**Background**

We are an oilfield service company that designs, builds and maintains its own field equipment. On our rigs, crews still drag drill pipe, tubing and casing from the ground to the rig floor with slings, and most hand injuries happen there. We need an automated pipe handling rig. It stores pipe beside the well, takes one joint at a time, presents its end at the rig floor and brings joints back down. We expect to build about 12 a year. It is a middle-priced machine: cost matters, but an idle rig costs more.

**Goals**

- Serve rig floors from 2 m to 9 m high, with the machine standing on the ground against the rig.
- Handle pipe of 60 to 508 mm diameter, up to 13.8 m long and 2,722 kg a joint.
- Store 13,608 kg of pipe, which may all lie on one side. Feed from either side and return pipe to either side.
- Bring a joint from its place in the machine to the floor within 40 s.
- Need nobody near moving pipe.

**Constraints**

- On the road: at most 19 m long, 3.0 m wide, 3.0 m high and 24 t.
- It must load itself, without a crane, on to a trailer 2.6 m wide with its deck up to 1.4 m high.
- Site supply: 480 V three-phase, 100 A. Main drive: 56 kW.
- Outdoor work from -40 to 45 °C.
- If the power or any supply line fails, raised loads must stay where they are.
- Emergency stops at every corner and every operating place.
- Our own crews repair it far from a workshop. Where the machine's parts run on each other, worn surfaces must be renewable without cutting or welding.

---

**What the pipe and the floor ask for**

A joint weighs 2,722 × 9.81 = 26.7 kN. The worst case for the carrier is that whole weight at its tip. A 9 m floor sets the reach, and the 19 m road length limits how to get it. The stored pipe weighs 133 kN. With a long joint lying where the machine takes it, about two thirds falls on the front support, 90 kN.

**Reaching the floor from a short skid**

A winch and a ramp leaned on the rig would be simple, but the ramp has to be set for each floor and the pipe is dragged up it. I choose a boom hinged at the tail of the skid, with the pipe lying in a V trough.

A fixed 15 m trough would need 33° for a 9 m floor, and its tip would then stand 3 m behind the skid's front. A fixed carrier with enough reach would make the machine about 20 m long. So the trough slides 3,855 mm out of the boom. At 9 m the boom stands at 26° and the tip lies 1.3 m past the skid. The boom can go to 29.4°.

Fully out, the trough overhangs its last pads by 4.0 m. The payload at the tip gives 26.7 × 4.05 = 108 kN m. Two 380 × 70 × 8 channels carry that at about 145 N/mm², without counting the V.

**Lifting from almost no height**

The boom's head rises from 1.06 m to 8.3 m. An upright cylinder would need over 7 m of stroke from 0.76 m between pins. A pair of folding arms closes to 0.76 m and opens to 8.28 m. The arms lie on each side of the boom, because under it there is only 300 mm above the floor beams.

A cylinder from the skid to the lower arm fails at lift-off. The upper arm then slopes only 1.7°, so 18 kN of lift would need at least 18 / sin 1.7° = 607 kN of thrust. I put the cylinder across the knee. Each folded arm then acts as one strut from foot to head, and that line is nearly upright.

The worst pose is just above 2°, with the trough out and the payload at its tip. Each head carries about 31 kN, taking 4.5 t for boom, trough and skate. The knee levers give 31 × 4.18 / 0.50 = 259 kN. With the arms' own weight I estimate 300 kN. A 140 mm bore at 207 bar would give 319 kN, and only 287 kN with a tenth lost to friction and pressure drop. A larger bore would slow every lift with the same pump, so these two cylinders run at 250 bar. That gives 385 kN, or 346 kN with a tenth lost.

The load puts an estimated 265 N/mm² on the upper arms. Lifting gear needs 1.5 against yield, and S355 would have 355 / 265 = 1.34. Their plates are therefore S460, which yields at 440 N/mm² in the 20 mm fork: 440 / 265 = 1.66. If the boom sticks and the cylinders push with all 385 kN, the upper arms reach 265 × 385 / 300 = 340 N/mm², still below yield. The lower arms, at about 200 N/mm² under load, stay S355. The cylinders' 70 mm pins then stand at 50 N/mm² in double shear.

**Moving pipe along and across**

- **Trough:** at 29.4° it needs about 31 kN with friction. A 100/63 cylinder pulls 98 kN. It is anchored at the boom's nose, so the load keeps its long rod in tension.
- **Skate:** pushing the joint up the V takes 26.7 × (0.49 + 0.28) = 21 kN. A 400 cm³ motor through 2:1 gives about 2,200 N m, or 33 kN at the 66 mm sprocket radius; I rate it at 25 kN. Two 20B chains share the pull. The drive sits at the tail, so no motor hangs on the tip.
- **Kickers:** paddles under the V roll the pipe out to either side. Each gives 40.6 × 80 / 320 = 10 kN at its tip. The heavier end needs 6 kN on the 20° slope.
- **Indexers:** at the top of its stroke, where its lever is shortest, each still lifts 64 × 296 / 825 = 23 kN at its nose against 18 kN. A stop pin in one of six holes suits the pipe's size, and the nose's arc holds the next pipe back.

**Racks that fold past each other**

Four racks swing in against the skid. Each pair overlaps, so the front hinges sit 125 mm further out than the rear ones; the 90 mm chords pass with 35 mm between them. A cylinder tilts each rack and a pinned drop leg takes the load. With large casing heaped at the outer end, the front leg carries about 88 kN. Its 25 mm lock pin is then at 90 N/mm² in double shear.

**Getting on to a trailer**

Each corner jack has a 100 mm bore. At 207 bar it would give 163 kN, and four could raise the machine with full racks, 208 + 133 = 341 kN, which the frame can't carry. Their reliefs are set at 90 bar, for 71 kN each and 283 kN in all. With a tenth lost, 64 kN each still lift a machine of about 208 kN, with room for a corner that bears a fifth more than its 52 kN. They spread 450 mm a side on 60 × 100 bars. At full spread two bars share a quarter of the weight, which gives 26 kN × 590 mm on each, or 153 N/mm².

**Making twelve a year**

Apart from dies for two acetal liner tubes and mandrels for welding the jacks' sleeves, no tooling pays at this volume. The structure is mostly S355 box section, sawn and mitred, with laser-cut or plasma-cut plate, welded. Long members are butt-welded from lengths that the machines take. Pivot bosses are turned, welded in and then bored in line, since welding moves them. Shims take up the remaining scatter at foot, tail and head.

The main pins are 70 mm, of hardened 42CrMo4, in flanged bronze bushes or in the lift cylinders' own bushed eyes. The racks' hinges and the rod pins of kickers and clamp turn in small bronze bushes, as a worn hole in a welded part couldn't be renewed in the field. Slides run on acetal pads and liners.

Cylinders, motor, pump, valves, chains, cabinets and track rollers are bought. At 1,780 rpm the 80 cm³ pump gives about 140 L/min. Above 207 bar its power limiter cuts the flow to spare the motor. The heaviest lift needs 300 / 0.9 = 333 kN, or 217 bar, and there 134 L/min are left.

**Hoses across moving joints**

Hoses follow the skid, turn close round the arm foot and boom tail, and reach the trough through an energy chain in a tray inside the boom. A spring reel feeds the clamp on the skate. The jack shoes have their own energy chains.

**Building and servicing it**

The skid is welded and painted first, then fitted with the power unit. The arms go in with their cylinders. The trough is fitted with skate and chains, slid into the boom, and the two are craned in and pinned at tail and head. Racks and jacks come last.

With its bolts out, a slide pad comes from under the trough sideways. Liners and chain strips are held by spring pins. With the boom on its rests, the knee pin and the cylinder's own pins drawn and the upper arm raised at the knee, a lift cylinder comes out through the open knee end.

**Check against the brief**

- **Floors 2 to 9 m:** met. With the trough fully out, the tip's underside stands at 2 m at 3.6° and reaches 10.0 m at 29.4°.
- **Pipe sizes and length:** met by geometry. A 13.8 m joint ends 0.34 m short of the trough's end, and the clamp and the stop holes suit 60 to 508 mm. Feeding each size singly is to be tested.
- **2,722 kg:** met by calculation for static strength, to be load-tested. With a tenth lost the lift cylinders keep 346 kN for the 300 kN of the worst pose, 15% to spare. The upper arms, at an estimated 265 N/mm², are the most stressed members of the lift and need strain gauges. The fatigue life of their welds has still to be worked out, for a number of lifts that the buyer must give.
- **13,608 kg stored:** to be load-tested, with all of it on one side. The skid must then stand on the ground, packed where it is low. The frame can't carry full racks from jack to jack, and the jacks' reliefs are set too low to raise them.
- **Either side:** both sides have racks, indexers and kickers. Feeding and laying down are to be tested.
- **40 s:** met on pump flow for a joint that lies in the trough. One after another, lift 21 s, trough 10 s and 3 m of skate 4 s would make 35 s, so the controller runs trough and skate together, once the boom stands at the floor's height. Run out at 2°, the trough's tip would lie 3.2 m past the skid and swing up into the rig. Waiting costs no time, as the lift alone takes about 133 L/min. Trough and skate need 24 L, or 10 s at 140 L/min, which makes 21 + 10 = 31 s. From a rack it is in doubt: the indexers add 5 s, and the 4 s left for rolling, clamping, starting and stopping may be too few. To be timed; if they are, the indexers, which take only about 11 L/min, must run faster.
- **Nobody near moving pipe:** met, as pipe is handled by radio alone, and a spare transmitter is to go with each machine (the parts list has only the receiver yet). The tail console stands only about 0.4 m behind the pipe's end, so like the front one it works just jacks and racks, with the racks empty, and is dead while pipe is handled. Racks, legs and stop pins are set by hand beforehand.
- **Road size:** met, at 16.9 × 2.69 × 2.65 m against 19 × 3.0 × 3.0 m.
- **24 t:** estimated at 21.2 t with one joint aboard; to be weighed.
- **Self-loading:** met on height and width; the lift itself isn't shown. A jack's 63.6 kN is only about 2% above the 62.4 kN assumed for the heaviest corner, so the corner loads must be worked out and the reliefs set to suit before the load test. The skid rises 1,590 mm, with 2,860 mm between the spread shoes.
- **Supply:** met in running, with a 56 kW motor and about 92 A in all. The peak at starting is open: even a soft start takes two to four times the motor's 86 A for some seconds. The buyer must say whether the supply bears that; if not, a frequency converter must replace the soft starter.
- **-40 to 45 °C:** to be tested. Whether the 15 kW cooler is enough at 45 °C has to be worked out. The 3 kW heater needs at least 3 h, heat losses aside, to warm 500 L by 40 K, and the steel needs proof of toughness at -40 °C.
- **Holding loads:** holding valves sit on the cylinder barrels and the skate has a spring brake. To be tested.
- **Emergency stops:** met, with four at the corners, one on each console and one on the radio.
- **Renewable wear surfaces:** met at the main pivots, rack hinges, cylinder pins and slides. Missed at the trough's hold-down lips and side guides, the skate's tracks and the racks' drop legs, which run steel on steel.
- **Cost:** not costed; steelwork and bought units must be priced before release.

**To be done next**

Lips, side guides, skate tracks and drop legs need strips or liners that can be changed. The model that follows doesn't have them yet, and this holds up its release. For these, three things have to be worked out:

1. Lips and side guides leave the trough only 4 mm of play, so boom and trough must be spaced anew to make room for strips.
2. A strip on the skate's tracks raises the edge over which the pipe rolls. Skate, kickers and the smallest tubing have to suit it.
3. The drop legs have 1.5 mm a side in their posts, too little for a liner.

design.py (build123d, millimetres) builds the pieces and their assembly, and ends with product, the parts list, where each made piece names the folder of its shop programs. Its other words: bodies: what moves as one, the first standing still; joins: how the copies of a body hold; joints: a tree, each at 0 in the pose drawn; stops: copies that meet at the end of a range; loops: pins that close a linkage; couples: gears, screws, belts and cables; cables: drawn only; order: each copy with the way it comes from, and how far; show: about six seconds of the product at work; carries: the load of its use; yearly: how many are made in a year; spec: the ratings, loads, sizes and flows of such a product; drives: what moves each axis; tools: tool points with their payload. Part 1 of 5:

FILE: design.py
"""Hydraulic catwalk: a skid whose folding arms raise a telescoping trough from the pipe racks to the rig floor."""

import math
from collections import defaultdict, namedtuple

from build123d import *


X, Y, Z = Vector(1, 0, 0), Vector(0, 1, 0), Vector(0, 0, 1)
SIDES = (-1, 1)


def box(w, h, wall):
    return {"type": "box", "w": w, "h": h, "wall": wall, "r": 1.5 * wall}


def channel(w, h, wall):
    return {"type": "channel", "w": w, "h": h, "wall": wall}


def flat_bar(w, h, r=0):
    return {"type": "rect", "w": w, "h": h, "r": r}


def tube(d, wall):
    return {"type": "tube", "d": d, "wall": wall}


def round_bar(d):
    return {"type": "round", "d": d}


def lining(outer, wall=3, play=0.6):
    """Plastic tube that slips into a box section."""
    return {"type": "box", "w": outer["w"] - 2 * outer["wall"] - play, "h": outer["h"] - 2 * outer["wall"] - play, "wall": wall, "r": wall + 0.5}


# Stock sections
RUNNER, FOOT_SILL, FLOOR_BEAM, END_BEAM = box(150, 180, 12), box(250, 180, 12), box(100, 120, 8), box(90, 130, 8)
SHS_90, SHS_80, SHS_70, SHS_60, SHS_50 = box(90, 90, 10), box(80, 80, 6), box(70, 70, 6), box(60, 60, 6), box(50, 50, 5)
SILL, REST_BEAM, SWING_POST, INDEXER, INDEXER_BLOCK = box(60, 120, 6), box(70, 110, 6), box(100, 100, 8), box(80, 70, 6), flat_bar(60, 80)
RACK_CHORD, DROP_LEG, SOCKET, TANK_PIPE = box(90, 90, 6), box(75, 75, 6), tube(48.3, 3.6), tube(60.3, 4)
DEEP_BOX, ARM_BEAM, BOOM_TIE, BRIDGE = box(60, 200, 8), box(60, 200, 12), box(100, 60, 8), box(200, 60, 6)
TROUGH_BEAM, CHAIN_RAIL, TROUGH_RUNNER, LIP, SEAT = channel(380, 70, 8), channel(140, 60, 5), flat_bar(120, 12), flat_bar(40, 20), flat_bar(80, 25)
SLEEVE, SLIDE_BAR, JACK_LEG, SHOE_SIDE, SLIPPER, MOUNT_BAR = box(80, 120, 6), flat_bar(60, 100, 5), box(50, 180, 10), channel(70, 50, 8), flat_bar(50, 30), flat_bar(90, 30)
ROLL, ARM_SPACER, PIN_SLEEVE, BOLT_SLEEVE, TOWER_MOUNT, SKATE_STOP = tube(114.3, 10), tube(50, 6), tube(90, 8), tube(50, 12), flat_bar(130, 25), flat_bar(50, 25)
BAR_70, BAR_40, BAR_20, BAR_16, STRAP, HOOK, COVER_POST, MOTOR_RAIL = round_bar(70), round_bar(40), round_bar(20), round_bar(16), flat_bar(40, 6), flat_bar(40, 20), flat_bar(40, 60), flat_bar(90, 25)
BAY_RAIL, COLUMN, STOP_RAIL, REST_SOCKET, LEDGE, CARRIER_BAR, RIB = box(80, 60, 8), box(70, 200, 6), flat_bar(60, 80), tube(45, 6), flat_bar(60, 25), flat_bar(60, 12), flat_bar(16, 8)
SLEEVE_LINER, COLUMN_LINER, WEAR_STRIP = lining(SLEEVE), lining(COLUMN), flat_bar(50, 8)  # acetal; bars and legs have 0.7 of play a side
HEAVY, PLATE, LUG, SHEET, ROOF = 20, 12, 10, 8, 3
CUT_PLAY = 0.4  # a cut hole over the boss that is welded into it

# Base. Chords and runners are butt-welded from lengths that the saw takes
END_X, TOP, RUNNER_Y, TRUSS_Y = 7680, 1160, 455, 435
DECK, UNDER_CHORD = RUNNER["h"], TOP - SHS_90["h"]
RUNNER_IN, RUNNER_OUT, TRUSS_OUT = RUNNER_Y - RUNNER["w"] / 2, RUNNER_Y + RUNNER["w"] / 2, TRUSS_Y + SHS_90["w"] / 2
PANEL, MIDDLE_POST, NODE_GAP, FLOOR_Z = 1185, -890, 115, 110
END_FRAME_X, END_OUTER_Y, END_RUNG_Z, END_SILL_Z, END_BAR_Z = END_X + SHS_90["w"] / 2, 890, 430, 85, 680
ROLL_X, ROLL_Z, ROLL_R, ROLL_Y, ROLL_LENGTH = 370, 120, 90, 455, 298  # ROLL_X: from the end frame
BAY_Y, BAY_TOP, BAY_POST_X, BAY_RUN, BAY_KNEE_X, BAY_DROP = 900, 1110, 5390, 860, 7270, 130
BAY_TIES, BAY_NODES, BAY_LAST = (4700, 5600, 6550), ((4150, -1), (4350, 1), (6430, -1)), (6700, 740)
INNER_BRACE, CORNER_BRACE = (600, 520), 400
REST_X, REST_TOP, REST_TIP, REST_KNEES = -270, 210, 1336, ((660, TOP - 35), (1000, 540))  # a rack swings in 20 above its rest
REST_PIN_Y = 1297  # on the road an index stop stands here, outside the folded racks
STATION_WIDTH, STATION_TOP, HINGE_Y, HINGE_REACH = 250, 1140, {1: 1230, -1: 1105}, 195  # by end: 1 front, -1 rear
BAY_X = MIDDLE_POST + 3 * PANEL + STATION_WIDTH + SHS_90["w"] / 2
LINK_Z, INDEX_PIVOT, INDEX_LEVER, INDEX_BASE, INDEX_ANGLE = 905, (520, 1028), 320, (700, FLOOR_Z + 95), 14  # pivot, cylinder and stroke
INDEXER_LENGTH, INDEXER_START, INDEXER_SLOPE, RAMP_Y = 900, (-85, 131), 4.5, (372, 700)  # lowered, the bar is the pipe's ramp down to the rack
SHIELD_R, SHIELD_Z = 825, (-95, 109)  # the nose's arc, about the pivot
STOP_RAIL_TOP, STOP_RAIL_END, STOP_HOLES, STOP_HOLE = 1138, 1340, [1263 - 40 * k for k in range(6)], 31  # for pipe to 75, 115, 200, 270, 400 and 508 mm
STOP_HEAD, STOP_SHANK = (40, 100), (30, 75)  # of the index stop: diameter, length
STOP_FILLET, STOP_SINK = 2, 35  # under its shoulder, and the countersink that clears it
BOOM_REST_NODE = 6  # the floor beam that carries the lowered boom

# Housings: first x, last x, inner y, outer y, lengths of floor and roof
Housing = namedtuple("Housing", "x0 x1 y0 y1 sheets")
POWER_BAY, TANK_BAY = Housing(-7145, -4810, RUNNER_OUT, 1130, 1), Housing(-4270, -320, RUNNER_OUT, 1000, 2)
VALVE_BAY, CONSOLE_BAY = Housing(-4270, -1970, RUNNER_OUT, 1000, 1), Housing(3900, 4750, BAY_Y + 30, 1260, 1)
SILL_TOP = FLOOR_Z + 1.5 * SILL["h"]
HOUSING_FLOOR, HOUSING_TOP, TANK_POST_X, VALVE_POST_X = SILL_TOP + PLATE, 1072, -1090, -3060
CLEAT_LENGTH, CLEAT_PITCH = 100, 1150
TANK_X, TANK_LENGTH, TANK_Y, TANK_WIDTH, TANK_HEIGHT, TANK_WALL = -3610, 2160, -985, 420, 700, 4
SIGHT_GLASS = (1050, 580)  # 510 L at this level
TANK_PORTS, TANK_OUTLET, TANK_VALVE = {-1: ((60, 300), (60, 420)), 1: ((110, 650), (110, 400), (70, 35))}, (250, 110), 230  # by end
HEATER_AT, HEATER_LENGTH, HEATER_THREAD, HEATER_SOCKET, HEATER_HEAD = (95, 95), 450, 77, (95, 25), (110, 80)  # M77 x 2
HATCH_AT, HATCH_D, HATCH_BORE, HATCH_CIRCLE, BAFFLE = (260, 420), 280, 200, 244, (1660, 400)  # BAFFLE: place and height
MOTOR_AT, MOTOR_FEET, MOTOR_HEIGHT, MOTOR_SHAFT = (-6130, -835), (311, 356), 229, (60.3, 15.9)  # NEMA 365TC; shaft and key
PUMP_SHAFT, ROTOR, COUPLING_X, COUPLING_D = (31.75, 7.9), (200, 320), (50, 145, 235), 135  # SAE C; from the motor's face
# Bought units: x, y, length, width, height; their bolts stand UNIT_EAR beyond each end
Unit = namedtuple("Unit", "x y length width height")
STARTER, CONTROLLER, COOLER = Unit(-6870, -850, 330, 400, 690), Unit(-6000, 850, 1200, 400, 690), Unit(-720, -770, 520, 300, 680)
VALVES, FILTERS, ACCUMULATOR, CONSOLE = Unit(-3620, 770, 620, 320, 620), Unit(-3030, 770, 330, 330, 640), Unit(-2395, 770, 640, 320, 420), Unit(4325, 1100, 440, 180, 200)
MASTER_AT, MASTER_STAND = (-7000, 830), 300  # the tail console stands behind the pipe's rear end
STOP_BOX, STOP_BOX_Z, DIVIDER, DIVIDER_Z, SAFETY_BLOCK = Unit(END_X, END_OUTER_Y, 80, 70, 75), 790, Unit(2200, 75, 130, 90, 85), 290, (60, 110, 110)
UNIT_EAR, UNIT_FOOT = 25, 8
EARTH_AT, EARTH_LUG = (-7000, -612), 4

# Racks: x runs outward from the swing axis
RACK_TOP, RACK_BOTTOM, RACK_END, RACK_ROOT, RACK_NODE, RACK_PITCH, RACK_GAP = 1095, 275, 5280, 230, 275, 1165, 80
RACK_DEPTH = RACK_TOP - RACK_BOTTOM - RACK_CHORD["h"]
RAM_X, RAM_PIN_Z, LEG_X, STRUT_END, FOOT_Z, FOOT_D = RACK_NODE + 3 * RACK_PITCH, 1005, 4375, 5170, 140, 220
LEG_HOLES, LEG_POST_Z = [480 + 65 * k for k in range(7)], 215
LEG_DROP = 390
BUFFER_Z, BUFFER_SEAT, BUFFER, BUFFER_STUD = 975, (130, 130), (120, 40, 24), (10, 7.5)  # BUFFER: diameter, height, radius of its crown
RAM_POCKET, RAM_HOSE_HOLE, PAD_LUG_HEIGHT, PAD_LUG_GAP, PAD_SWING = 115, (RAM_X - 250, 40), 35, 42, 8  # the cylinder stays plumb in its pocket as the rack tilts
FISH_PACKER = flat_bar(70, 10)  # it sets the fish plates clear of the cylinder's barrel
TILT_X, TILT, STOP_X, LOCK_X, LOCK_BAR = 130, 4, 330, 450, round_bar(25)
LOCK_HOLE = LOCK_BAR["d"] + 1
SWING_Z, QUADRANT, SWING_HOLE, SWING_PLAY, FLAG_BOLT = (226, 978), 92, 40.6, 0.2, (-55, 55)
SWING_BUSH, SWING_PRESS, SWING_WASHER = 50, 0.05, (70, 3)  # the bush's hole and what it is larger by; outside and thickness
END_STOP_LENGTH, SOCKET_LENGTH, SPRING_PIN = 430, 150, 8

# Lift linkage, in the x-z plane
TAIL, FOOT, TAIL_HUB, HEAD = Vector(-7345, 0, 710), Vector(7550, 0, 300), (110, 0), (14950, 350)  # TAIL_HUB, HEAD: on the boom
BOOM_ANGLE, BOOM_HIGHEST = 16.83, 29.4
KNEE, UPPER_HEAD, RAM_BASE, RAM_EYE = (4285, 208), (4188, 120), (1720, -170), (780, 100)  # on the lower and the upper arm; they fold under the pipe's way
ARM_Y, BEAM_Y, BEAM_ENDS, UPPER_HALF, UPPER_DEPTH, UPPER_SPLICE = 580, 130, (130, 4130), 155, 200, 2300
CHEEK_IN, CHEEK_OUT = BEAM_Y - DEEP_BOX["w"] / 2, BEAM_Y + DEEP_BOX["w"] / 2
SPACERS, TIES, TIE_DROP, TIE_CORNER, TIE_END = ((1100, 50), (2950, -55), (3790, 30)), (2560, 3500), 320, 520, 690
ARM_RIBS, RIB_Z, DOUBLER_X = (640, 1020, 1400), 80, 3940

# Pins, bosses and bushes
MAIN_PIN, PIN_PLAY, BOSS_D, BOSS_LENGTH = 70, 0.2, 130, 25
HUB_D, HUB_LONG, HUB_SHORT, BUSH_D, BUSH_LENGTH, BUSH_FLANGE, BUSH_PRESS = 120, 100, 50, 85, 48, (105, 4), 0.09
KEEPER_BOLTS, KEEPER_SCREWS, GREASE_WAY = (30, 43), (22, 16), 9  # in the boss: x, y; in the pin's end: radius, depth
BOSS_PROUD = BOSS_LENGTH - PLATE
HEAD_HUB_Y, TAIL_HUB_Y = 304, 260
SHIM, SMALL_BUSH = (90, 3.5), (35, 20)  # outside and length; shims take up the scatter of the weldments
FOOT_HUB_Y = CHEEK_OUT + PLATE - SHIM[1]
FOOT_LUG_Y = FOOT_HUB_Y + BUSH_FLANGE[1] + SHIM[1] + 0.5
# Main pins: the width that each spans, and the depths from its two ends at which grease comes out
MainPin = namedtuple("MainPin", "grip greased")
FOOT_PIN, KNEE_PIN = MainPin(2 * (FOOT_LUG_Y + BOSS_LENGTH), (62, 62)), MainPin(2 * (CHEEK_OUT + BOSS_LENGTH), (62, 62))
EYE_PIN, HEAD_PIN = MainPin(2 * (UPPER_HALF + BOSS_PROUD), (62, 62)), MainPin(ARM_Y + UPPER_HALF + BOSS_PROUD - HEAD_HUB_Y + 3, (0, 55))
TAIL_PIN, RAM_BASE_PIN = MainPin(RUNNER_OUT + BOSS_LENGTH - TAIL_HUB_Y + 3, (0, 62)), MainPin(KNEE_PIN.grip, (0, 0))
PIN, BIG_PIN, PIN_HEAD, END_PLAY, FORK_PLAY, SMALL_HUB = 25, 40, 5, 0.6, 3, 50
CIRCLIP = {25: (23.9, 1.2, 1.3, 3, 4.2), 40: (37.5, 1.75, 1.85, 4.4, 5.6)}  # DIN 471: groove diameter, thickness, groove width, ring width, gap
LUG_HEIGHT, BIG_LUG_HEIGHT, LUG_GAP, BIG_LUG_GAP = 50, 65, 52, 72

# Boom: x from its tail. Webs are cut in lengths that the laser takes
BOOM_Y, RAIL_Z, CHORD_Z, RAIL_START, RAIL_LENGTH, CHORD_START, CHORD_LENGTH = 310, 170, -210, -60, 5040, 100, 4850
BOOM_IN, BOOM_OUT = BOOM_Y - DEEP_BOX["w"] / 2, BOOM_Y + DEEP_BOX["w"] / 2
WEB_Y, WEB_START, WEB_COUNT, HOLE_PITCH, HOLE_D, HOLE_Z = 326, 752, 9, 305, 150, -45
WEB_LENGTH, WEB_Z = 5 * HOLE_PITCH, (CHORD_Z + SHS_60["h"] / 2, RAIL_Z - DEEP_BOX["h"] / 2)
STUB_Z, STUB_Y, PAD_Y, PAD, PAD_SCREWS, PAD_PLAY = 26, (185, 334), 222, (200, 70, 20), 150, 0.1  # pads
PAD_HOLE = (13.5, 33)  # drill and countersink: the heads lie 3 under the face
BOOM_FLOOR, BOOM_PANEL, ANCHOR_X, NOSE, BRIDGES, BRIDGE_TOP = 400, 1015, 14500, ((14680, -240), (15060, 10)), (2880, 10240), 481
BRIDGE_SLOPE = 2.5
ANCHOR_BAR = flat_bar(60, 200)  # the reach cylinder pulls on it
SADDLE_RUNGS, SADDLE_BOLTS = (10, 12), (82, -78)  # they hold the reach cylinder's barrel
TRAY_Y, TRAY_HEIGHT, TRAY_LENGTH, CARRIER_X = (-195, 30), 60, 2 * BOOM_PANEL + 30, 480  # for the energy chain to the trough
RUNNER_PLAY = 4  # on each side of the trough and under the lips, for the scatter of two weldments
SLIDE_Z = STUB_Z + BAR_70["d"] / 2 + SEAT["h"] + PAD[2] + PAD_PLAY

# Trough: x from its tail, z as on the boom
TROUGH_AT, EXTENSION = 3000, (-2950, 905)
TROUGH_START, V_LENGTH, V_ANGLE, V_WALL, TROUGH_HALF, KICKER_BAY = 400, 2385, 20, 6, 160, 65
KICKER_STATION, DIAPHRAGM_X = 3 * LUG + 2 * KICKER_BAY, 1400
TROUGH_END = TROUGH_START + 6 * V_LENGTH + 2 * KICKER_STATION
TROUGH_BOTTOM = SLIDE_Z + TROUGH_RUNNER["h"]
TROUGH_TOP = TROUGH_BOTTOM + TROUGH_BEAM["w"]
V_Z, V_RADIUS, V_SLOPE = 439, 12, math.tan(math.radians(V_ANGLE))  # V_Z: where its two faces meet
KICK_PIVOT, KICK_EYE, KICK_BASE, KICK_ANGLE, KICK_BOSS, KICK_REACH = (-120, 300), (-25, 295), (122, 40), 62, 34, 320  # kickers
FINGER, KICK_LANE = 20, 112
CHAIN_PITCH, CHAIN_SIZE, TEETH, CHAIN_Y, CHAIN_Z, DRIVE_X, IDLER_X = 31.75, (43, 26), 13, 200, 348, 260, 14278  # ISO 606 20B-1
PITCH_R = CHAIN_PITCH / 2 / math.sin(math.pi / TEETH)
CHAIN_RAIL_X, CHAIN_RAIL_LENGTH, CHAIN_RAIL_Z, STRAP_X, STRAP_PITCH = 500, 4370, 323, 2010, 1675
STRIP_GAP, PEG, PEG_PROUD = 20, (12, 10), 2  # strips and liners are pegged at one place, and grow freely from there
COVER_X, COVER_SIZE, COVER_BOLTS, WEB_OUT = 14030, (820, 190), 360, TROUGH_HALF + TROUGH_BEAM["wall"]
DRIVE_TOP, HOOD_X, HOOD_SIZE, HOOD_BOLTS = 462, -110, (470, 150, 245), (210, 310)
DRIVE_STUDS, DRIVE_GAP, DRIVE_FLANGE, STUD_LENGTH, NUT_HEIGHT = ((120, 240), (120, 435)), 30, 15, 110, 10.8  # 42 mm of take-up for the chains
ANCHOR_LENGTH, ANCHOR_BOLTS, OVERTRAVEL = 120, (30, 441), 20
SKATE_X, SKATE_Y, SKATE_DECK, SKATE_TOP, SKATE_TRAVEL, PUSH_X = (390, 800), 232, 506, 570, 12300, 890
ROLLER_D, ROLLER_W, ROLLER_X, ROLLER_BAY, PUSH_SCREWS = 52, 24, (440, 750), (35, 155), ((-80, 660), (80, 660))  # ROLLER_BAY: its cut-out in the deck
PUSH_PLATE, PUSH_PAD = (215, 695, (70, 45)), (140, 710, (35, 25))  # half width, top, and the cut across the top corners
PUSH_BACK, PUSH_NOTCH, PUSH_HOLE_Y, PUSH_HOLES = PUSH_X - PAD[2] - PLATE, (22, 630), 180, (540, 585, 630)
CLAMP_PIVOT, CLAMP_EYE, CLAMP_BASE, CLAMP_RANGE = (760, 640), (768, 558), (420, 548), (-35, 46)  # open it clears 508 mm casing; shut it meets 60 mm tubing
REEL_AT, REEL_BOLTS, REEL_SIZE = (605, -134), 115, (190, 120)  # it lies flat in the carriage
SHOVEL_LENGTH, SHOVEL_WIDTH, SHOVEL_GAP, SHOVEL_LAND, SHOVEL_BEVEL = 490, 130, 1, 0.5, 15  # the clamp's lower jaw
PIPE_LENGTH, PIPE_D, PIPE_BORE, PIPE_JOINT, PIPE_BOX, PIPE_BEVEL = 13760, 101.6, 84.8, (133, 270), (110, 115), 4  # API 5DP 4 in, NC40 tool joints

# Jacks: x and y from the tower's axis
JACK_X, JACK_Y, TOWER_Z, COLUMN_X, WINDOW_Y = 7880, 1130, (330, 2650), 115, 70
WINDOW_START, WINDOWS, WINDOW_WIDTH, JACK_PIN_Z = 440, ((490, 740), (800, 1400), (1460, 2050), (2110, 2520)), 110, 2590
SLEEVE_Z, SLEEVE_LENGTH, SLIDE_LENGTH, SPREAD_Z, SPREAD_Y, FRAME_PLATE_X, FRAME_HALF, FRAME_BOLTS = (420, 1095), 1980, 1300, 770, 45, 64, 930, (600, 950)
HEAD_Z, HEAD_PLATE, LEG_LENGTH = 290, 20, 2250
MOUNT_TOP, LEDGE_HEIGHT, WASHER_24, SHOE_PAD, SHOE_PAD_SCREWS = 1090, 50, (25, 44, 4), (120, 50, 20), 60
SHOE_X, SHOE_HALF, SHOE_Z, WALK_Z, WALK_X, RISER_Y = (-780, 240), 140, 110, 212, (-345, 190), 70
SLEEVE_LINED, COLUMN_LINED, PEG_AT, COLLAR = 820, 520, 240, 18  # from the mouth; COLLAR: its width round the sleeves
LOOP_X, LOOP_R, LOOP_TOP, LOOP_FOOT, LOOP_GUIDES = 200, 75, 1480, 410, (870, 1340)
LOOP_SIZE, LOOP_INSIDE, LOOP_PITCH, LOOP_SEAM, LOOP_BOLT = (73, 40), (57, 25), 46, 3, 40  # the energy chain; LOOP_BOLT: inward from a run
LOOP_WINDOW, HOSE_HOLE = (56, 32), (165, 60)  # HOSE_HOLE: in the trough's drive plate


def turned(point, centre, angle):
    """A point of a plane, turned anticlockwise about a centre."""
    arm = Vector(point[0] - centre[0], point[1] - centre[1]).rotate(Axis.Z, angle)
    return centre[0] + arm.X, centre[1] + arm.Y


def xz(point, y=0):
    return Vector(point[0], y, point[1])


def linkage(boom_angle):
    """The frames of boom, lower arm and upper arm at a slope of the boom."""
    boom = Pos(TAIL) * Rot(0, -boom_angle, 0) * Pos(-xz(TAIL_HUB))
    head = (boom * Pos(xz(HEAD))).position
    span, lower, upper = (head - FOOT).length, math.hypot(*KNEE), math.hypot(*UPPER_HEAD)
    slope = lambda v: math.degrees(math.atan2(v.Z, v.X))
    to_knee = slope(head - FOOT) + math.degrees(math.acos((span**2 + lower**2 - upper**2) / (2 * span * lower)))
    lower_arm = Pos(FOOT) * Rot(0, 180 - to_knee - slope(xz(KNEE)), 0) * Rot(0, 0, 180)
    knee = (lower_arm * Pos(xz(KNEE))).position
    return boom, lower_arm, Pos(knee) * Rot(0, slope(xz(UPPER_HEAD)) - slope(head - knee), 0)


def lift_length(boom_angle):
    _, lower_arm, upper_arm = linkage(boom_angle)
    return ((lower_arm * Pos(xz(RAM_BASE))).position - (upper_arm * Pos(xz(RAM_EYE))).position).length


def lift(boom_angle):
    return round(lift_length(boom_angle) - lift_length(BOOM_ANGLE), 2)


def clamp_length(angle):
    return math.dist(CLAMP_BASE, turned(CLAMP_EYE, CLAMP_PIVOT, -angle))


BOOM, LOWER_ARM, UPPER_ARM = linkage(BOOM_ANGLE)
TROUGH = BOOM * Pos(TROUGH_AT, 0, 0)

# Cylinders, made to order: bore, rod, tube, pin to pin closed and open, pin, width of the base eye and of the rod's end,
# depth of the rod's fork, whether it does its work by pulling, the length of its stop tube, and its working pressure in bar
Ram = namedtuple("Ram", "bore rod tube closed open pin base end fork pulls stop_tube bar", defaults=(0, False, 0, 207))
INDEX_EYE = (INDEX_PIVOT[0] + INDEX_LEVER, INDEX_PIVOT[1])
SPREAD_EYE = JACK_Y - COLUMN["h"] / 2 - TOWER_MOUNT["h"] - LUG_HEIGHT
LIFT_SPARE = 5  # of stroke, with the boom on its rests
LIFT_RAM = Ram(140, 90, 160, lift_length(0) - LIFT_SPARE, lift_length(BOOM_HIGHEST), MAIN_PIN, 174, 284, bar=250)
REACH_RAM = Ram(100, 63, 115, 4760, 4760 + EXTENSION[1] - EXTENSION[0], BIG_PIN, 71, 135, pulls=True, stop_tube=600)
JACK_RAM = Ram(100, 70, 115, JACK_PIN_Z - HEAD_Z - HEAD_PLATE - BIG_LUG_HEIGHT, JACK_PIN_Z - HEAD_Z - HEAD_PLATE - BIG_LUG_HEIGHT + 1700, BIG_PIN, 139, 71)
SPREAD_RAM = Ram(50, 30, 60, SPREAD_EYE - SPREAD_Y, SPREAD_EYE - SPREAD_Y + 450, PIN, 127, 51)
WALK_RAM = Ram(50, 30, 60, WALK_X[1] - WALK_X[0], WALK_X[1] - WALK_X[0] + 330, PIN, 139, 51)
RACK_RAM = Ram(90, 40, 102, 760, 760 + 600, PIN, 89, PAD_LUG_GAP - 1)
INDEX_RAM = Ram(63, 35, 75, math.dist(INDEX_BASE, INDEX_EYE), math.dist(INDEX_BASE, turned(INDEX_EYE, INDEX_PIVOT, INDEX_ANGLE)), PIN, 51, 79)
KICK_RAM = Ram(50, 30, 60, math.dist(KICK_BASE, KICK_EYE), math.dist(KICK_BASE, turned(KICK_EYE, KICK_PIVOT, KICK_ANGLE)), PIN, KICKER_BAY - 1, 50, 35)
CLAMP_RAM = Ram(40, 25, 50, clamp_length(CLAMP_RANGE[1]), clamp_length(CLAMP_RANGE[0]), PIN, 51, 50, 58, pulls=True)
JACK_RELIEF = 90  # bar: four jacks raise the machine, but not with full racks


# Ways of building a piece

def draw_section(s):
    with BuildSketch() as section:
        if s["type"] == "box":
            RectangleRounded(s["w"], s["h"], s["r"])
            RectangleRounded(s["w"] - 2 * s["wall"], s["h"] - 2 * s["wall"], s["r"] - s["wall"], mode=Mode.SUBTRACT)
        elif s["type"] == "channel":
            Rectangle(s["w"], s["h"], align=(Align.CENTER, Align.MIN))
            with Locations((0, s["wall"])):
                Rectangle(s["w"] - 2 * s["wall"], s["h"], align=(Align.CENTER, Align.MIN), mode=Mode.SUBTRACT)
        elif s["type"] == "rect" and s["r"]:
            RectangleRounded(s["w"], s["h"], s["r"])
        elif s["type"] == "rect":
            Rectangle(s["w"], s["h"])
        else:
            Circle(s["d"] / 2)
            if s["type"] == "tube":
                Circle(s["d"] / 2 - s["wall"], mode=Mode.SUBTRACT)
    return section.sketch


def sawn(section, length, start=0, end=0, across=(), down=()):
    """Stock along x, its ends leaning by start and end. across, down: holes along y and z, as (x, d) or (x, d, offset)."""
    spare = 2 * section.get("h", section.get("d"))
    with BuildPart() as piece:
        extrude(Plane.YZ.offset(-spare * bool(start)) * draw_section(section), amount=length + spare * (bool(start) + bool(end)), dir=X)
        for x, way, lean in ((0, 1, start), (length, -1, end)):
            if lean:
                split(bisect_by=Plane((x, 0, 0), z_dir=(way, 0, -way * math.tan(math.radians(lean)))))
        for x, d, *offset in across:
            with Locations(Location((x, 0, sum(offset)), (90, 0, 0))):
                Cylinder(d / 2, 500, mode=Mode.SUBTRACT)
        for x, d, *offset in down:
            with Locations((x, sum(offset), 0)):
                Cylinder(d / 2, 500, mode=Mode.SUBTRACT)
    return piece.part


def slope(run, rise):
    return math.degrees(math.atan2(rise, run))


def brace(section, run, rise, from_post=False):
    """A diagonal between two chords that lie rise apart, or from a post to a chord."""
    angle = slope(run, rise)
    return sawn(section, math.hypot(run, rise), angle if from_post else angle - 90, angle - 90)


def outline(*corners):
    """A polygon of corners (x, y) or (x, y, radius)."""
    with BuildSketch() as shape:
        Polygon(*(c[:2] for c in corners), align=None)
        for x, y, *radius in corners:
            if radius:
                fillet(shape.vertices().sort_by_distance((x, y, 0))[0], radius[0])
    face = shape.sketch.face()
    return face if face.normal_at().Z > 0 else -face


def mirrored(*corners):
    """The corners of a right half, followed by those of the left."""
    return [*corners, *((-c[0], *c[1:]) for c in corners[::-1] if c[0])]


def oblong(x0, x1, y0, y1, *radius):
    return [(x0, y0, *radius), (x1, y0, *radius), (x1, y1, *radius), (x0, y1, *radius)]


def draw_plate(corners, holes=(), windows=()):
    faces = [outline(*c) for c in (corners, *windows)]
    with BuildSketch() as flat:
        add(faces[0])
        for window in faces[1:]:
            add(window, mode=Mode.SUBTRACT)
        for x, y, d in holes:
            with Locations((x, y)):
                Circle(d / 2, mode=Mode.SUBTRACT)
    return flat.sketch


def cut_plate(thickness, corners, holes=(), windows=(), slots=()):
    """A flat piece on z = 0. holes: (x, y, d); slots: (centre, radius, first angle, sweep, width)."""
    flat = draw_plate(corners, holes, windows)
    with BuildPart() as piece:
        with BuildSketch():
            add(flat)
            for centre, radius, first, sweep, width in slots:
                SlotArc(Edge.make_three_point_arc(*(turned((centre[0] + radius, centre[1]), centre, first + sweep * k / 2) for k in range(3))), width, mode=Mode.SUBTRACT)
        extrude(amount=thickness)
    return piece.part


def lug(thickness, height, half, radius, hole):
    """An eye that stands on y = 0."""
    return cut_plate(thickness, mirrored((half, 0), (half, 10), (radius, height + radius, radius - 2)), [(0, height, hole)])


def lathe(*profile):
    """A solid of (radius, z) corners about z."""
    half = Plane.XZ * outline(*profile)
    with BuildPart() as piece:
        revolve(half, Axis.Z)
    return piece.part


def sleeve(d, bore, length, edge=1):
    r, b = d / 2, bore / 2
    return lathe((b + edge, 0), (r - edge, 0), (r, edge), (r, length - edge), (r - edge, length), (b + edge, length), (b, length - edge), (b, edge))


def bent(thickness, radius, path, length):
    """Sheet folded along x: path is its middle line in (y, z), radius the inner one."""
    with BuildPart() as piece:
        with BuildSketch(Plane.YZ):
            with BuildLine():
                FilletPolyline(*path, radius=radius + thickness / 2)
            trace(line_width=thickness)
        extrude(amount=length, dir=X)
    return piece.part


def block(x0, x1, y0, y1, z0, z1):
    return Solid.make_box(x1 - x0, y1 - y0, z1 - z0, Plane((x0, y0, z0)))


def rod(d, start, way, length):
    return Solid.make_cylinder(d / 2, length, Plane(start, z_dir=way))


# Base

def make_runner():
    return sawn(RUNNER, 2 * END_X / 3)


def make_floor_beam():
    return sawn(FLOOR_BEAM, 2 * RUNNER_IN)


def make_floor_brace():
    return brace(SHS_70, PANEL - 2 * NODE_GAP - 20, 2 * RUNNER_IN)


def make_truss_post():
    return sawn(SHS_90, UNDER_CHORD - DECK)


def make_truss_diagonal():
    return brace(SHS_70, PANEL - 2 * NODE_GAP, UNDER_CHORD - DECK)


def make_station_diagonal():
    return brace(SHS_70, PANEL - 2 * NODE_GAP - STATION_WIDTH, UNDER_CHORD - DECK)


def make_middle_chord():
    return sawn(SHS_90, 3 * PANEL + SHS_90["w"] / 2)


def make_rear_chord():
    return sawn(SHS_90, END_X + MIDDLE_POST - 3 * PANEL - STATION_WIDTH + SHS_90["w"] / 2)


def make_inner_brace():
    return sawn(SHS_60, math.hypot(*INNER_BRACE), slope(*INNER_BRACE) - 90, slope(*INNER_BRACE))


def make_corner_brace():
    return brace(SHS_60, CORNER_BRACE, END_OUTER_Y - RUNNER_OUT - PLATE, from_post=True)


def make_end_post():
    return sawn(SHS_90, TOP - SHS_90["h"] / 2, end=-45, across=[(STOP_BOX_Z + k * (STOP_BOX.length / 2 + UNIT_EAR), 12) for k in SIDES])


def make_bolting_post():
    return sawn(SHS_90, TOP - SHS_90["h"] / 2, end=-45, across=[(z, BOLT_SLEEVE["d"]) for z in FRAME_BOLTS])


def make_bolt_sleeve():  # it keeps the bolt from crushing the post
    return sawn(BOLT_SLEEVE, SHS_90["h"])


def make_end_head():
    return sawn(SHS_90, END_OUTER_Y - TRUSS_Y, -45, 45)


def make_end_rung():
    return sawn(SHS_90, END_OUTER_Y - TRUSS_Y - SHS_90["w"])


def make_end_sill():
    return sawn(END_BEAM, END_OUTER_Y - TRUSS_Y - SHS_90["w"])


def make_end_beam():
    return sawn(END_BEAM, 2 * TRUSS_Y - SHS_90["w"])


def make_roll_lug():
    tip = ROLL_X + ROLL_R
    return cut_plate(PLATE, [(0, 20), (200, 60, 200), (tip, ROLL_Z - ROLL_R - 5, ROLL_R - 10), (tip, ROLL_Z + ROLL_R, ROLL_R - 5), (0, ROLL_Z + ROLL_R)])


def make_roll_deck():
    return cut_plate(SHEET, oblong(0, 230, 0, ROLL_LENGTH))


def make_skid_roll():
    return sawn(ROLL, ROLL_LENGTH)


def make_bay_sill():
    return sawn(SILL, END_X - BAY_X)


def make_bay_tie():
    return sawn(SILL, BAY_Y - SILL["w"] / 2 - RUNNER_OUT)


def make_foot_sill():
    return sawn(FOOT_SILL, BAY_Y - SILL["w"] / 2 - RUNNER_OUT)


BAY_DEPTH = BAY_TOP - BAY_RAIL["h"] - FLOOR_Z - SILL["h"] / 2


def make_bay_post():
    return sawn(SHS_60, BAY_DEPTH)


def make_bay_diagonal():
    return brace(SHS_60, BAY_RUN, BAY_DEPTH)


def make_bay_end_diagonal():
    return brace(SHS_60, BAY_LAST[1], BAY_DEPTH - BAY_DROP)


def make_bay_rail():
    return sawn(BAY_RAIL, BAY_KNEE_X - BAY_X, end=22.5)


def make_bay_knee():
    return sawn(BAY_RAIL, BAY_DROP * math.sqrt(2), -22.5, -22.5)


def make_bay_tail():
    return sawn(BAY_RAIL, END_X - BAY_KNEE_X - BAY_DROP, start=22.5)


def make_bay_gusset():
    return cut_plate(SHEET, [(-150, 15), (-10, 15), (150, -145), (150, -230), (20, -230), (-150, -40)])


def make_foot_lug():
    return lug(PLATE, FOOT.Z - DECK, 105, 95, BOSS_D + CUT_PLAY)


def make_tail_bracket():
    return cut_plate(PLATE, [(-225, 60), (165, 60), (165, DECK), (90, TAIL.Z + 110, 90), (-225, TAIL.Z + 110, 40)], [(0, TAIL.Z, BOSS_D + CUT_PLAY)])


def make_tail_tie():
    return cut_plate(PLATE, oblong(-RUNNER["w"] / 2, RUNNER["w"] / 2, DECK, TAIL.Z - BOSS_D / 2 - 15))


REST_SLANT = slope(REST_KNEES[1][0] - REST_KNEES[0][0], REST_KNEES[0][1] - REST_KNEES[1][1])


def make_rest_beam():
    return sawn(REST_BEAM, REST_TIP - RUNNER_OUT, end=-10, down=[(REST_PIN_Y - RUNNER_OUT, REST_SOCKET["d"])])


def make_rest_socket():
    return sawn(REST_SOCKET, STOP_SHANK[1])


def make_rest_post():
    return sawn(SHS_70, TOP - SHS_70["h"] - REST_TOP)


def make_rest_head():
    return sawn(SHS_70, REST_KNEES[0][0] - TRUSS_OUT, end=REST_SLANT / 2)


def make_rest_slant():
    return sawn(SHS_70, math.dist(*REST_KNEES), -REST_SLANT / 2, (90 - REST_SLANT) / 2)


def make_rest_leg():
    return sawn(SHS_70, REST_KNEES[1][1] - REST_TOP, start=(REST_SLANT - 90) / 2)


BOOM_REST_Z = (FLOOR_Z + FLOOR_BEAM["h"] / 2, TAIL.Z + CHORD_Z - SHS_60["h"] / 2 - PAD_PLAY - PLATE)


def make_boom_rest():
    return sawn(SHS_70, BOOM_REST_Z[1] - BOOM_REST_Z[0])


def make_boom_rest_cap():
    return cut_plate(PLATE, oblong(-70, 70, -48, 48, 8))


# Rack stations

def station_y(end):
    return HINGE_Y[end] - HINGE_REACH


def make_station_post():
    return sawn(SHS_90, STATION_TOP - SHS_90["h"] / 2, end=-45)


def make_portal_post():
    return sawn(SHS_90, STATION_TOP - SHS_90["h"] / 2 - DECK, end=-45)


def make_portal_beam():
    return sawn(SHS_90, station_y(1) - TRUSS_Y, -45, 45)


def make_front_station_beam():
    return sawn(SHS_90, station_y(1) - TRUSS_OUT, end=45)


def make_rear_station_beam():
    return sawn(SHS_90, station_y(-1) - TRUSS_OUT, end=45)


def make_front_station_sill():
    return sawn(SHS_90, station_y(1) - SHS_90["w"] / 2 - RUNNER_OUT)


def make_rear_station_sill():
    return sawn(SHS_90, station_y(-1) - SHS_90["w"] / 2 - RUNNER_OUT)


def make_station_link():
    return sawn(SHS_90, STATION_WIDTH - SHS_90["w"])


def make_indexer_block():
    return sawn(INDEXER_BLOCK, 200, across=[(160, SMALL_HUB)])


def make_indexer_hub():
    return sleeve(SMALL_HUB, SMALL_BUSH[0], INDEXER["w"] - 1)


def make_clevis_lug():
    return lug(LUG, LUG_HEIGHT, 33, 28, PIN)


EAR = [(SHS_90["w"] / 2 - HINGE_REACH, -35), (-60, -55), (55, -55, 50), (55, 125, 40), (-125, 125, 100), (SHS_90["w"] / 2 - HINGE_REACH, 35)]


def make_lock_ear():
    return cut_plate(PLATE, EAR, [(0, 0, SWING_HOLE), (-QUADRANT, 0, LOCK_HOLE), (0, QUADRANT, LOCK_HOLE), (*FLAG_BOLT, 10)])


def make_stop_ear():
    return cut_plate(PLATE, EAR, [(0, 0, SWING_HOLE)], slots=[((0, 0), QUADRANT, 90, 90, BAR_20["d"] + 2)])


def make_ear_gusset():  # it carries the rack's hinge
    return cut_plate(PLATE, [(EAR[0][0], 0), (EAR[0][0], -190), (EAR[0][0] + 25, -190), (45, -35), (45, 0)])


def make_indexer_bar():
    return sawn(INDEXER, INDEXER_LENGTH, start=25)


def make_indexer_cheek():
    return cut_plate(LUG, [(-35, -35, 30), (INDEX_LEVER + 35, -35, 30), (INDEX_LEVER + 70, 105), (-35, 140)], [(0, 0, PIN), (INDEX_LEVER, 0, PIN)])


def make_indexer_nose():
    """Its lip lifts the pipe that lies at the stop; its arc holds the next one back through the whole stroke."""
    (low, high), r = SHIELD_Z, SHIELD_R
    blank = outline((r - 90, high - 17), (r - 90, 40), (r - 57, -15, 20), (r - 45, low, 10), (r + 5, low), (r + 5, high))
    with BuildPart() as nose:
        with BuildSketch():
            add(blank)
            Circle(r, mode=Mode.INTERSECT)
        extrude(amount=LUG)
    return nose.part


def ramp_z(y):
    """The top of the lowered indexer."""
    return INDEX_PIVOT[1] + INDEXER_START[1] + INDEXER["h"] / 2 - (y - INDEX_PIVOT[0] - INDEXER_START[0]) * math.tan(math.radians(INDEXER_SLOPE))


def make_station_ramp():  # it carries pipe over the truss
    y0, y1 = RAMP_Y
    return cut_plate(HEAVY, [(y0, TOP), (TRUSS_OUT, TOP), (TRUSS_OUT, STATION_TOP), (y1, STATION_TOP), (y1, ramp_z(y1)), (y0, ramp_z(y0))])


def stop_rail(end):
    """It bridges from the station to the rack, and holds the index stop one pipe behind the nose."""
    start = station_y(end) - SHS_90["w"] / 2
    blank = sawn(STOP_RAIL, STOP_RAIL_END - start)
    with BuildPart() as rail:
        add(blank)
        with Locations(*((y - start, 0, STOP_RAIL["h"] / 2) for y in STOP_HOLES)):
            CounterSinkHole(STOP_HOLE / 2, STOP_SINK / 2, counter_sink_angle=90)
    return rail.part


def make_front_stop_rail():
    return stop_rail(1)


def make_rear_stop_rail():
    return stop_rail(-1)


def make_index_stop():
    """Its shoulder bears on z = 0."""
    (head, high), (shank, deep) = STOP_HEAD, STOP_SHANK
    return lathe((0, -deep), (shank / 2 - 2, -deep), (shank / 2, 2 - deep), (shank / 2, 0, STOP_FILLET), (head / 2, 0), (head / 2, high - 2), (head / 2 - 2, high), (0, high))


# Housings

def housing_bearer(bay):
    return sawn(SILL, bay.y1 - bay.y0 - 90, end=55)


def housing_floor(bay, *units, more=()):
    """Tapped for the units that stand on it."""
    length, side = (bay.x1 - bay.x0) / bay.sheets, math.copysign(1, units[0].y) if units else -1
    bolts = [*((u.x + k * (u.length / 2 + UNIT_EAR), u.y) for u in units for k in SIDES), *more]
    holes = [(x - (bay.x1 - length), y - side * (bay.y0 + bay.y1) / 2, 12) for x, y in bolts]
    return cut_plate(PLATE, oblong(0, length, (bay.y0 - bay.y1) / 2, (bay.y1 - bay.y0) / 2), holes)


def housing_roof(bay):
    inner = bay.y0 - (40 if bay.y0 == RUNNER_OUT else 0)
    return cut_plate(ROOF, oblong(0, (bay.x1 - bay.x0) / bay.sheets, 0, bay.y1 - inner, 5))


def make_housing_post():
    return sawn(SHS_50, HOUSING_TOP - SHS_50["h"] - HOUSING_FLOOR)


def make_roof_cleat():  # it ties a housing to the truss
    return sawn(HOOK, CLEAT_LENGTH)


def make_wide_bearer():
    return housing_bearer(POWER_BAY)


def make_narrow_bearer():
    return housing_bearer(TANK_BAY)


def make_console_bearer():
    return housing_bearer(CONSOLE_BAY)


def make_wide_rafter():
    return sawn(SHS_50, POWER_BAY.y1 - POWER_BAY.y0 - 2 * SHS_50["w"])


def make_narrow_rafter():
    return sawn(SHS_50, TANK_BAY.y1 - TANK_BAY.y0 - 2 * SHS_50["w"])


def make_console_rafter():
    return sawn(SHS_50, CONSOLE_BAY.y1 - CONSOLE_BAY.y0 - 2 * SHS_50["w"])


def make_power_bay_sill():
    return sawn(SILL, POWER_BAY.x1 - POWER_BAY.x0)


def make_tank_bay_sill():
    return sawn(SILL, TANK_BAY.x1 - TANK_BAY.x0)


def make_valve_bay_sill():
    return sawn(SILL, VALVE_BAY.x1 - VALVE_BAY.x0)


def make_console_bay_sill():
    return sawn(SILL, CONSOLE_BAY.x1 - CONSOLE_BAY.x0)


def make_power_bay_rail():
    return sawn(SHS_50, POWER_BAY.x1 - POWER_BAY.x0)


def make_tank_bay_rail():
    return sawn(SHS_50, TANK_BAY.x1 - TANK_BAY.x0)


def make_valve_bay_rail():
    return sawn(SHS_50, VALVE_BAY.x1 - VALVE_BAY.x0)


def make_console_bay_rail():
    return sawn(SHS_50, CONSOLE_BAY.x1 - CONSOLE_BAY.x0)


def make_power_bay_roof():
    return housing_roof(POWER_BAY)


def make_tank_bay_roof():
    return housing_roof(TANK_BAY)


def make_valve_bay_roof():
    return housing_roof(VALVE_BAY)


def make_console_bay_roof():
    return housing_roof(CONSOLE_BAY)


def make_motor_floor():
    return housing_floor(POWER_BAY, STARTER, more=[EARTH_AT])


def make_controller_floor():
    return housing_floor(POWER_BAY, CONTROLLER)


def make_tank_floor():
    return housing_floor(TANK_BAY)


def make_cooler_floor():
    return housing_floor(TANK_BAY, COOLER)


def make_valve_floor():
    return housing_floor(VALVE_BAY, VALVES, FILTERS, ACCUMULATOR)


def make_console_floor():
    return housing_floor(CONSOLE_BAY, CONSOLE)


def make_console_stand():
    return sawn(SHS_90, MASTER_STAND)


def make_console_shelf():
    x = CONSOLE.length / 2 + UNIT_EAR
    return cut_plate(PLATE, oblong(-x - UNIT_EAR, x + UNIT_EAR, -CONSOLE.width / 2, CONSOLE.width / 2, 10), [(k * x, 0, 12) for k in SIDES])


def make_motor_rail():
    return sawn(MOTOR_RAIL, MOTOR_FEET[0] + 120, down=[(60, 16), (60 + MOTOR_FEET[0], 16)])


TANK_FOLD = TANK_WALL, 2 * TANK_WALL, [(TANK_WALL / 2, TANK_WALL), (TANK_WALL / 2, TANK_HEIGHT - TANK_WALL / 2), (TANK_WIDTH - TANK_WALL, TANK_HEIGHT - TANK_WALL / 2)]


def tank_shell(*holes):
    """Wall and lid, or wall and floor: two of them close the tank."""
    shell = bent(*TANK_FOLD, TANK_LENGTH)
    with BuildPart() as piece:
        add(shell)
        for x, z, d in holes:
            add(rod(d, (x, -1, z), Y, TANK_WALL + 2), mode=Mode.SUBTRACT)
    return piece.part


def make_tank_front():
    return tank_shell((*SIGHT_GLASS, SMALL_HUB + CUT_PLAY))


def make_tank_back():
    return tank_shell()


def tank_wall(end, *holes):
    return cut_plate(TANK_WALL, oblong(0, TANK_WIDTH, 0, TANK_HEIGHT, 3), [*((*at, SMALL_HUB + CUT_PLAY) for at in TANK_PORTS[end]), (*TANK_OUTLET, TANK_PIPE["d"] + CUT_PLAY), *holes])


def make_tank_end():
    return tank_wall(1)


def make_tank_hatch_end():
    return tank_wall(-1, (*HATCH_AT, HATCH_BORE), (*HEATER_AT, HEATER_SOCKET[0] + CUT_PLAY))


HATCH_BOLTS = [turned((HATCH_CIRCLE / 2, 0), (0, 0), 60 * k) for k in range(6)]


def make_hatch_ring():
    with BuildPart() as ring:
        Cylinder(HATCH_D / 2, PLATE, align=(Align.CENTER, Align.CENTER, Align.MIN))
        Hole(HATCH_BORE / 2)
        with Locations(*HATCH_BOLTS):
            Hole(5)
    return ring.part


def make_tank_baffle():  # return oil rises over it; its corners drain
    half = TANK_WIDTH / 2 - TANK_WALL
    return cut_plate(TANK_WALL, mirrored((half - 40, 0), (half, 40), (half, BAFFLE[1])))


def make_hose_stub():
    return sawn(TANK_PIPE, 80)


def make_port_boss():
    return sleeve(SMALL_HUB, 24, 20)


# Racks

def make_rack_top_chord():
    return sawn(RACK_CHORD, RACK_END - TILT_X + 45, end=45, across=[(45, SMALL_HUB)])


RACK_START = RACK_ROOT - RACK_CHORD["h"] / 2


def make_rack_bottom_chord():
    return sawn(RACK_CHORD, RAM_X - RAM_POCKET - RACK_START, across=[(STOP_X - RACK_START, PIN), (LOCK_X - RACK_START, LOCK_HOLE)], down=[(RAM_HOSE_HOLE[0] - RACK_START, RAM_HOSE_HOLE[1])])


def make_rack_toe_chord():
    return sawn(RACK_CHORD, LEG_X - RAM_X - RAM_POCKET - RACK_CHORD["h"] / 2)


def make_rack_root_post():
    return sawn(RACK_CHORD, RACK_DEPTH)


def make_rack_diagonal():
    return brace(SHS_80, RACK_PITCH / 2 - 2 * RACK_GAP, RACK_DEPTH)


STRUT_FOOT, STRUT_HEAD = (LEG_X + RACK_CHORD["h"] / 2, 290), (STRUT_END, RACK_TOP - RACK_CHORD["h"] / 2)


def make_rack_strut():
    return brace(SHS_80, STRUT_HEAD[0] - STRUT_FOOT[0], STRUT_HEAD[1] - STRUT_FOOT[1], from_post=True)


def make_rack_leg_post():
    return sawn(RACK_CHORD, RACK_TOP - RACK_CHORD["h"] / 2 - LEG_POST_Z, across=[(z - LEG_POST_Z, LOCK_HOLE) for z in LEG_HOLES])


def make_rack_fish_plate():
    return cut_plate(LUG, mirrored((210, -38), (210, 38), (130, 38), (50, 100, 30)))


def make_fish_packer():
    return sawn(FISH_PACKER, 110)


def make_rack_ram_lug():
    return lug(LUG, RACK_TOP + 20 - RAM_PIN_Z, 50, 32, PIN)


def make_rack_cap():
    return cut_plate(SHEET, oblong(-62, 62, -44, 44, 5))


def make_buffer_seat():
    x, y = BUFFER_SEAT[0] / 2, BUFFER_SEAT[1] / 2
    return cut_plate(SHEET, oblong(-x, x, -y, y, 25), [(0, 0, BUFFER_STUD[0])])


def make_stop_socket():
    return sawn(SOCKET, SOCKET_LENGTH, across=[(25, SPRING_PIN)])


def make_end_stop():
    return sawn(BAR_40, END_STOP_LENGTH, across=[(25, SPRING_PIN)])


def make_rack_hub():
    return sleeve(SMALL_HUB, SMALL_BUSH[0], SWING_POST["w"] - 2)


DRAIN = (25, 12)  # at the foot of a tube that is open to the rain


def make_drop_leg():
    return sawn(DROP_LEG, 800, across=[(LEG_HOLES[0] + drop - FOOT_Z - PLATE, LOCK_HOLE) for drop in (0, LEG_DROP)] + [DRAIN])


def make_leg_foot():
    with BuildPart() as piece:
        Cylinder(FOOT_D / 2, PLATE, align=(Align.CENTER, Align.CENTER, Align.MIN))
    return piece.part


def make_leg_handle():
    return sawn(BAR_16, 220)


def make_ram_pad():
    with BuildPart() as pad:
        Cylinder(90, HEAVY, align=(Align.CENTER, Align.CENTER, Align.MIN))
    return pad.part


def make_pad_lug():
    return lug(LUG, PAD_LUG_HEIGHT, 40, 28, PIN)

def make_swing_post():
    return sawn(SWING_POST, SWING_Z[1] - SWING_Z[0])


def swing_cap(hole):
    return cut_plate(PLATE, [(49, -49, 8), (49, 49, 8), (-49, 49, 8), (-118, 24, 15), (-118, -24, 15), (-49, -49, 8)], [(0, 0, SWING_BUSH), (-QUADRANT, 0, hole)])


def make_stop_cap():
    return swing_cap(BAR_20["d"])


def make_lock_cap():
    return swing_cap(LOCK_HOLE)


def make_swing_cheek():
    """Its neck and its slotted arm bear the rack's cylinder when that runs on against the slot's end and lifts the skid."""
    arm = (STOP_X - TILT_X, RACK_BOTTOM - RACK_TOP)
    corners = [(-30, 230), (LOCK_X + 40, 230, 20), (LOCK_X + 40, 325, 20), (35, 400, 80), (35, 640, 60), (RACK_ROOT + 45, 880, 80), (TILT_X + 45, RACK_TOP + 42, 40), (TILT_X - 45, RACK_TOP + 42, 40), (TILT_X - 45, 965, 80), (-30, 965)]
    slot = ((TILT_X, RACK_TOP), math.hypot(*arm), slope(*arm) - TILT, 2 * TILT, PIN + 1.5)
    return cut_plate(LUG, corners, [(TILT_X, RACK_TOP, PIN), (LOCK_X, RACK_BOTTOM, LOCK_HOLE)], slots=[slot])


SWING_EARS = (SWING_Z[0] - 2 * PLATE - SWING_WASHER[1] - SWING_PLAY, SWING_Z[1] + PLATE + 1)
SWING_PIN_LENGTH = 830


def make_swing_pin():
    return sawn(BAR_40, SWING_PIN_LENGTH)


def make_swing_bush():  # one in each cap
    return sleeve(SWING_BUSH + SWING_PRESS, SWING_HOLE, PLATE)


def make_swing_washer():  # the rack turns on it
    return lathe(*oblong(SWING_HOLE / 2, SWING_WASHER[0] / 2, 0, SWING_WASHER[1]))


def make_pin_flag():
    reach = math.hypot(*FLAG_BOLT)
    return cut_plate(LUG, [(-32, -34, 25), (reach + 16, -18, 14), (reach + 16, 18, 14), (-32, 34, 25)], [(0, 0, BAR_40["d"] + CUT_PLAY), (reach, 0, 11)])


def make_lock_collar():
    """It sits at the start of the pin's bend, so that the handle on a folded rack clears the tank's housing."""
    with BuildPart() as collar:
        Cylinder(LOCK_COLLAR[0] / 2, LOCK_COLLAR[1], align=(Align.CENTER, Align.CENTER, Align.MIN))
        Hole(LOCK_HOLE / 2)
    return collar.part


LOCK_LEG, LOCK_HANDLE, LOCK_BEND, LOCK_COLLAR, LOCK_TRAVEL = 140, 115, 30, (44, 4), 150
LINCH_HOLE, LINCH_AT = 6.5, SWING_POST["w"] + 2 * LUG + 7  # from the collar
LINCH_PIN, LINCH_HEAD, LINCH_RING, LINCH_OPEN, LINCH_TRAVEL = (6, 38), 12, (38, 3), 83, 50  # DIN 11023


def make_lock_pin():
    with BuildPart() as pin:
        with BuildLine(Plane.XZ) as path:
            FilletPolyline((0, -LOCK_LEG), (0, LOCK_BEND), (LOCK_BEND + LOCK_HANDLE, LOCK_BEND), radius=LOCK_BEND)
        with BuildSketch(Plane.XY.offset(-LOCK_LEG)):
            Circle(LOCK_BAR["d"] / 2)
        sweep(path=path.line)
        with Locations(Location((0, 0, -LINCH_AT), (90, 0, 0))):
            Cylinder(LINCH_HOLE / 2, 2 * LOCK_BAR["d"], mode=Mode.SUBTRACT)
    return pin.part


# Arms. The upper arm's plates are cut in two lengths

def make_arm_beam():
    return sawn(ARM_BEAM, BEAM_ENDS[1] - BEAM_ENDS[0])


def make_foot_cheek():
    return cut_plate(PLATE, [(-95, -95, 90), (300, -95), (520, -60, 20), (520, 60, 20), (300, 95), (-95, 95, 90)], [(0, 0, HUB_D + CUT_PLAY)])


def make_belly_plate():
    return cut_plate(PLATE, [(1180, 60, 20), (1180, -100), (1500, -262, 40), (1950, -262, 40), (2200, -100), (2200, 60, 20)], [(*RAM_BASE, BOSS_D + CUT_PLAY)])


def plug_slot(x, z):
    """For a weld in the middle of a lap."""
    return oblong(x - 45, x + 45, z - 25, z + 25, 24)


def make_knee_cheek():
    x, z = KNEE
    return cut_plate(PLATE, [(3850, -85, 20), (x + 35, -95, 30), (x + 110, 70, 60), (x + 95, z + 95, 90), (x - 80, z + 95, 75), (x - 150, 85, 60), (3850, 85, 20)], [(*KNEE, BOSS_D + CUT_PLAY)], [plug_slot(3990, 0)])


def make_arm_spacer():
    return sawn(ARM_SPACER, 2 * CHEEK_IN)


def make_knee_sleeve():
    return sawn(PIN_SLEEVE, 2 * (CHEEK_IN - BOSS_LENGTH))


TIE_RISE = TIE_DROP - DEEP_BOX["h"] / 2
TIE_SLOPE = slope(TIE_END - TIE_CORNER, TIE_RISE)


def make_tie_beam():
    return sawn(SHS_80, 2 * TIE_CORNER, TIE_SLOPE / 2, -TIE_SLOPE / 2)


def make_tie_strut():
    return sawn(SHS_80, math.hypot(TIE_END - TIE_CORNER, TIE_RISE), TIE_SLOPE / 2, TIE_SLOPE - 90)


def make_tie_post():
    return sawn(SHS_60, TIE_RISE - SHS_80["h"] / 2)


def make_upper_knee_side():
    corners = [(UPPER_SPLICE, 0), (UPPER_SPLICE, UPPER_DEPTH), (-35, UPPER_DEPTH, 20), (-100, 60, 60), (-85, -88, 75), (60, -88, 80), (260, 0, 100)]
    return cut_plate(PLATE, corners, [(0, 0, HUB_D + CUT_PLAY), (*RAM_EYE, BOSS_D + CUT_PLAY)])


def make_upper_head_side():
    x, z = UPPER_HEAD
    return cut_plate(PLATE, [(UPPER_SPLICE, 0), (x - 200, 0), (x + 85, z - 80, 75), (x + 85, UPPER_DEPTH, 75), (UPPER_SPLICE, UPPER_DEPTH)], [(x, z, BOSS_D + CUT_PLAY)])


UPPER_IN, FORK_HALF = UPPER_HALF - PLATE, 86
UPPER_START, HUB_END = HUB_D / 2, UPPER_HALF - HUB_SHORT  # back and fork begin at the knee's hubs
FORK_SLOT = [(UPPER_START, HUB_END), (180, HUB_END, 300), (330, FORK_HALF), (1150, FORK_HALF, 600), (1500, 35, 30)]  # it passes the lower arm's cheeks and the barrel


def make_upper_back():
    return cut_plate(PLATE, oblong(UPPER_START, UPPER_SPLICE, -UPPER_IN, UPPER_IN))


def make_upper_fork():
    """The underside, open for the cylinder. Its legs run on to the knee's hubs, so that the sides have a flange all the way."""
    half = [(UPPER_SPLICE, UPPER_IN), (UPPER_START, UPPER_IN), *FORK_SLOT]
    return cut_plate(HEAVY, half + [(x, -y, *radius) for x, y, *radius in half[::-1]])


def make_upper_flange():
    return cut_plate(PLATE, oblong(UPPER_SPLICE, UPPER_HEAD[0] - 200, -UPPER_IN, UPPER_IN))


def make_head_doubler():
    return cut_plate(V_WALL, oblong(-150, 150, -75, 75, 25), windows=[plug_slot(k * 68, 0) for k in SIDES])


def make_arm_rib():
    return sawn(RIB, 110)
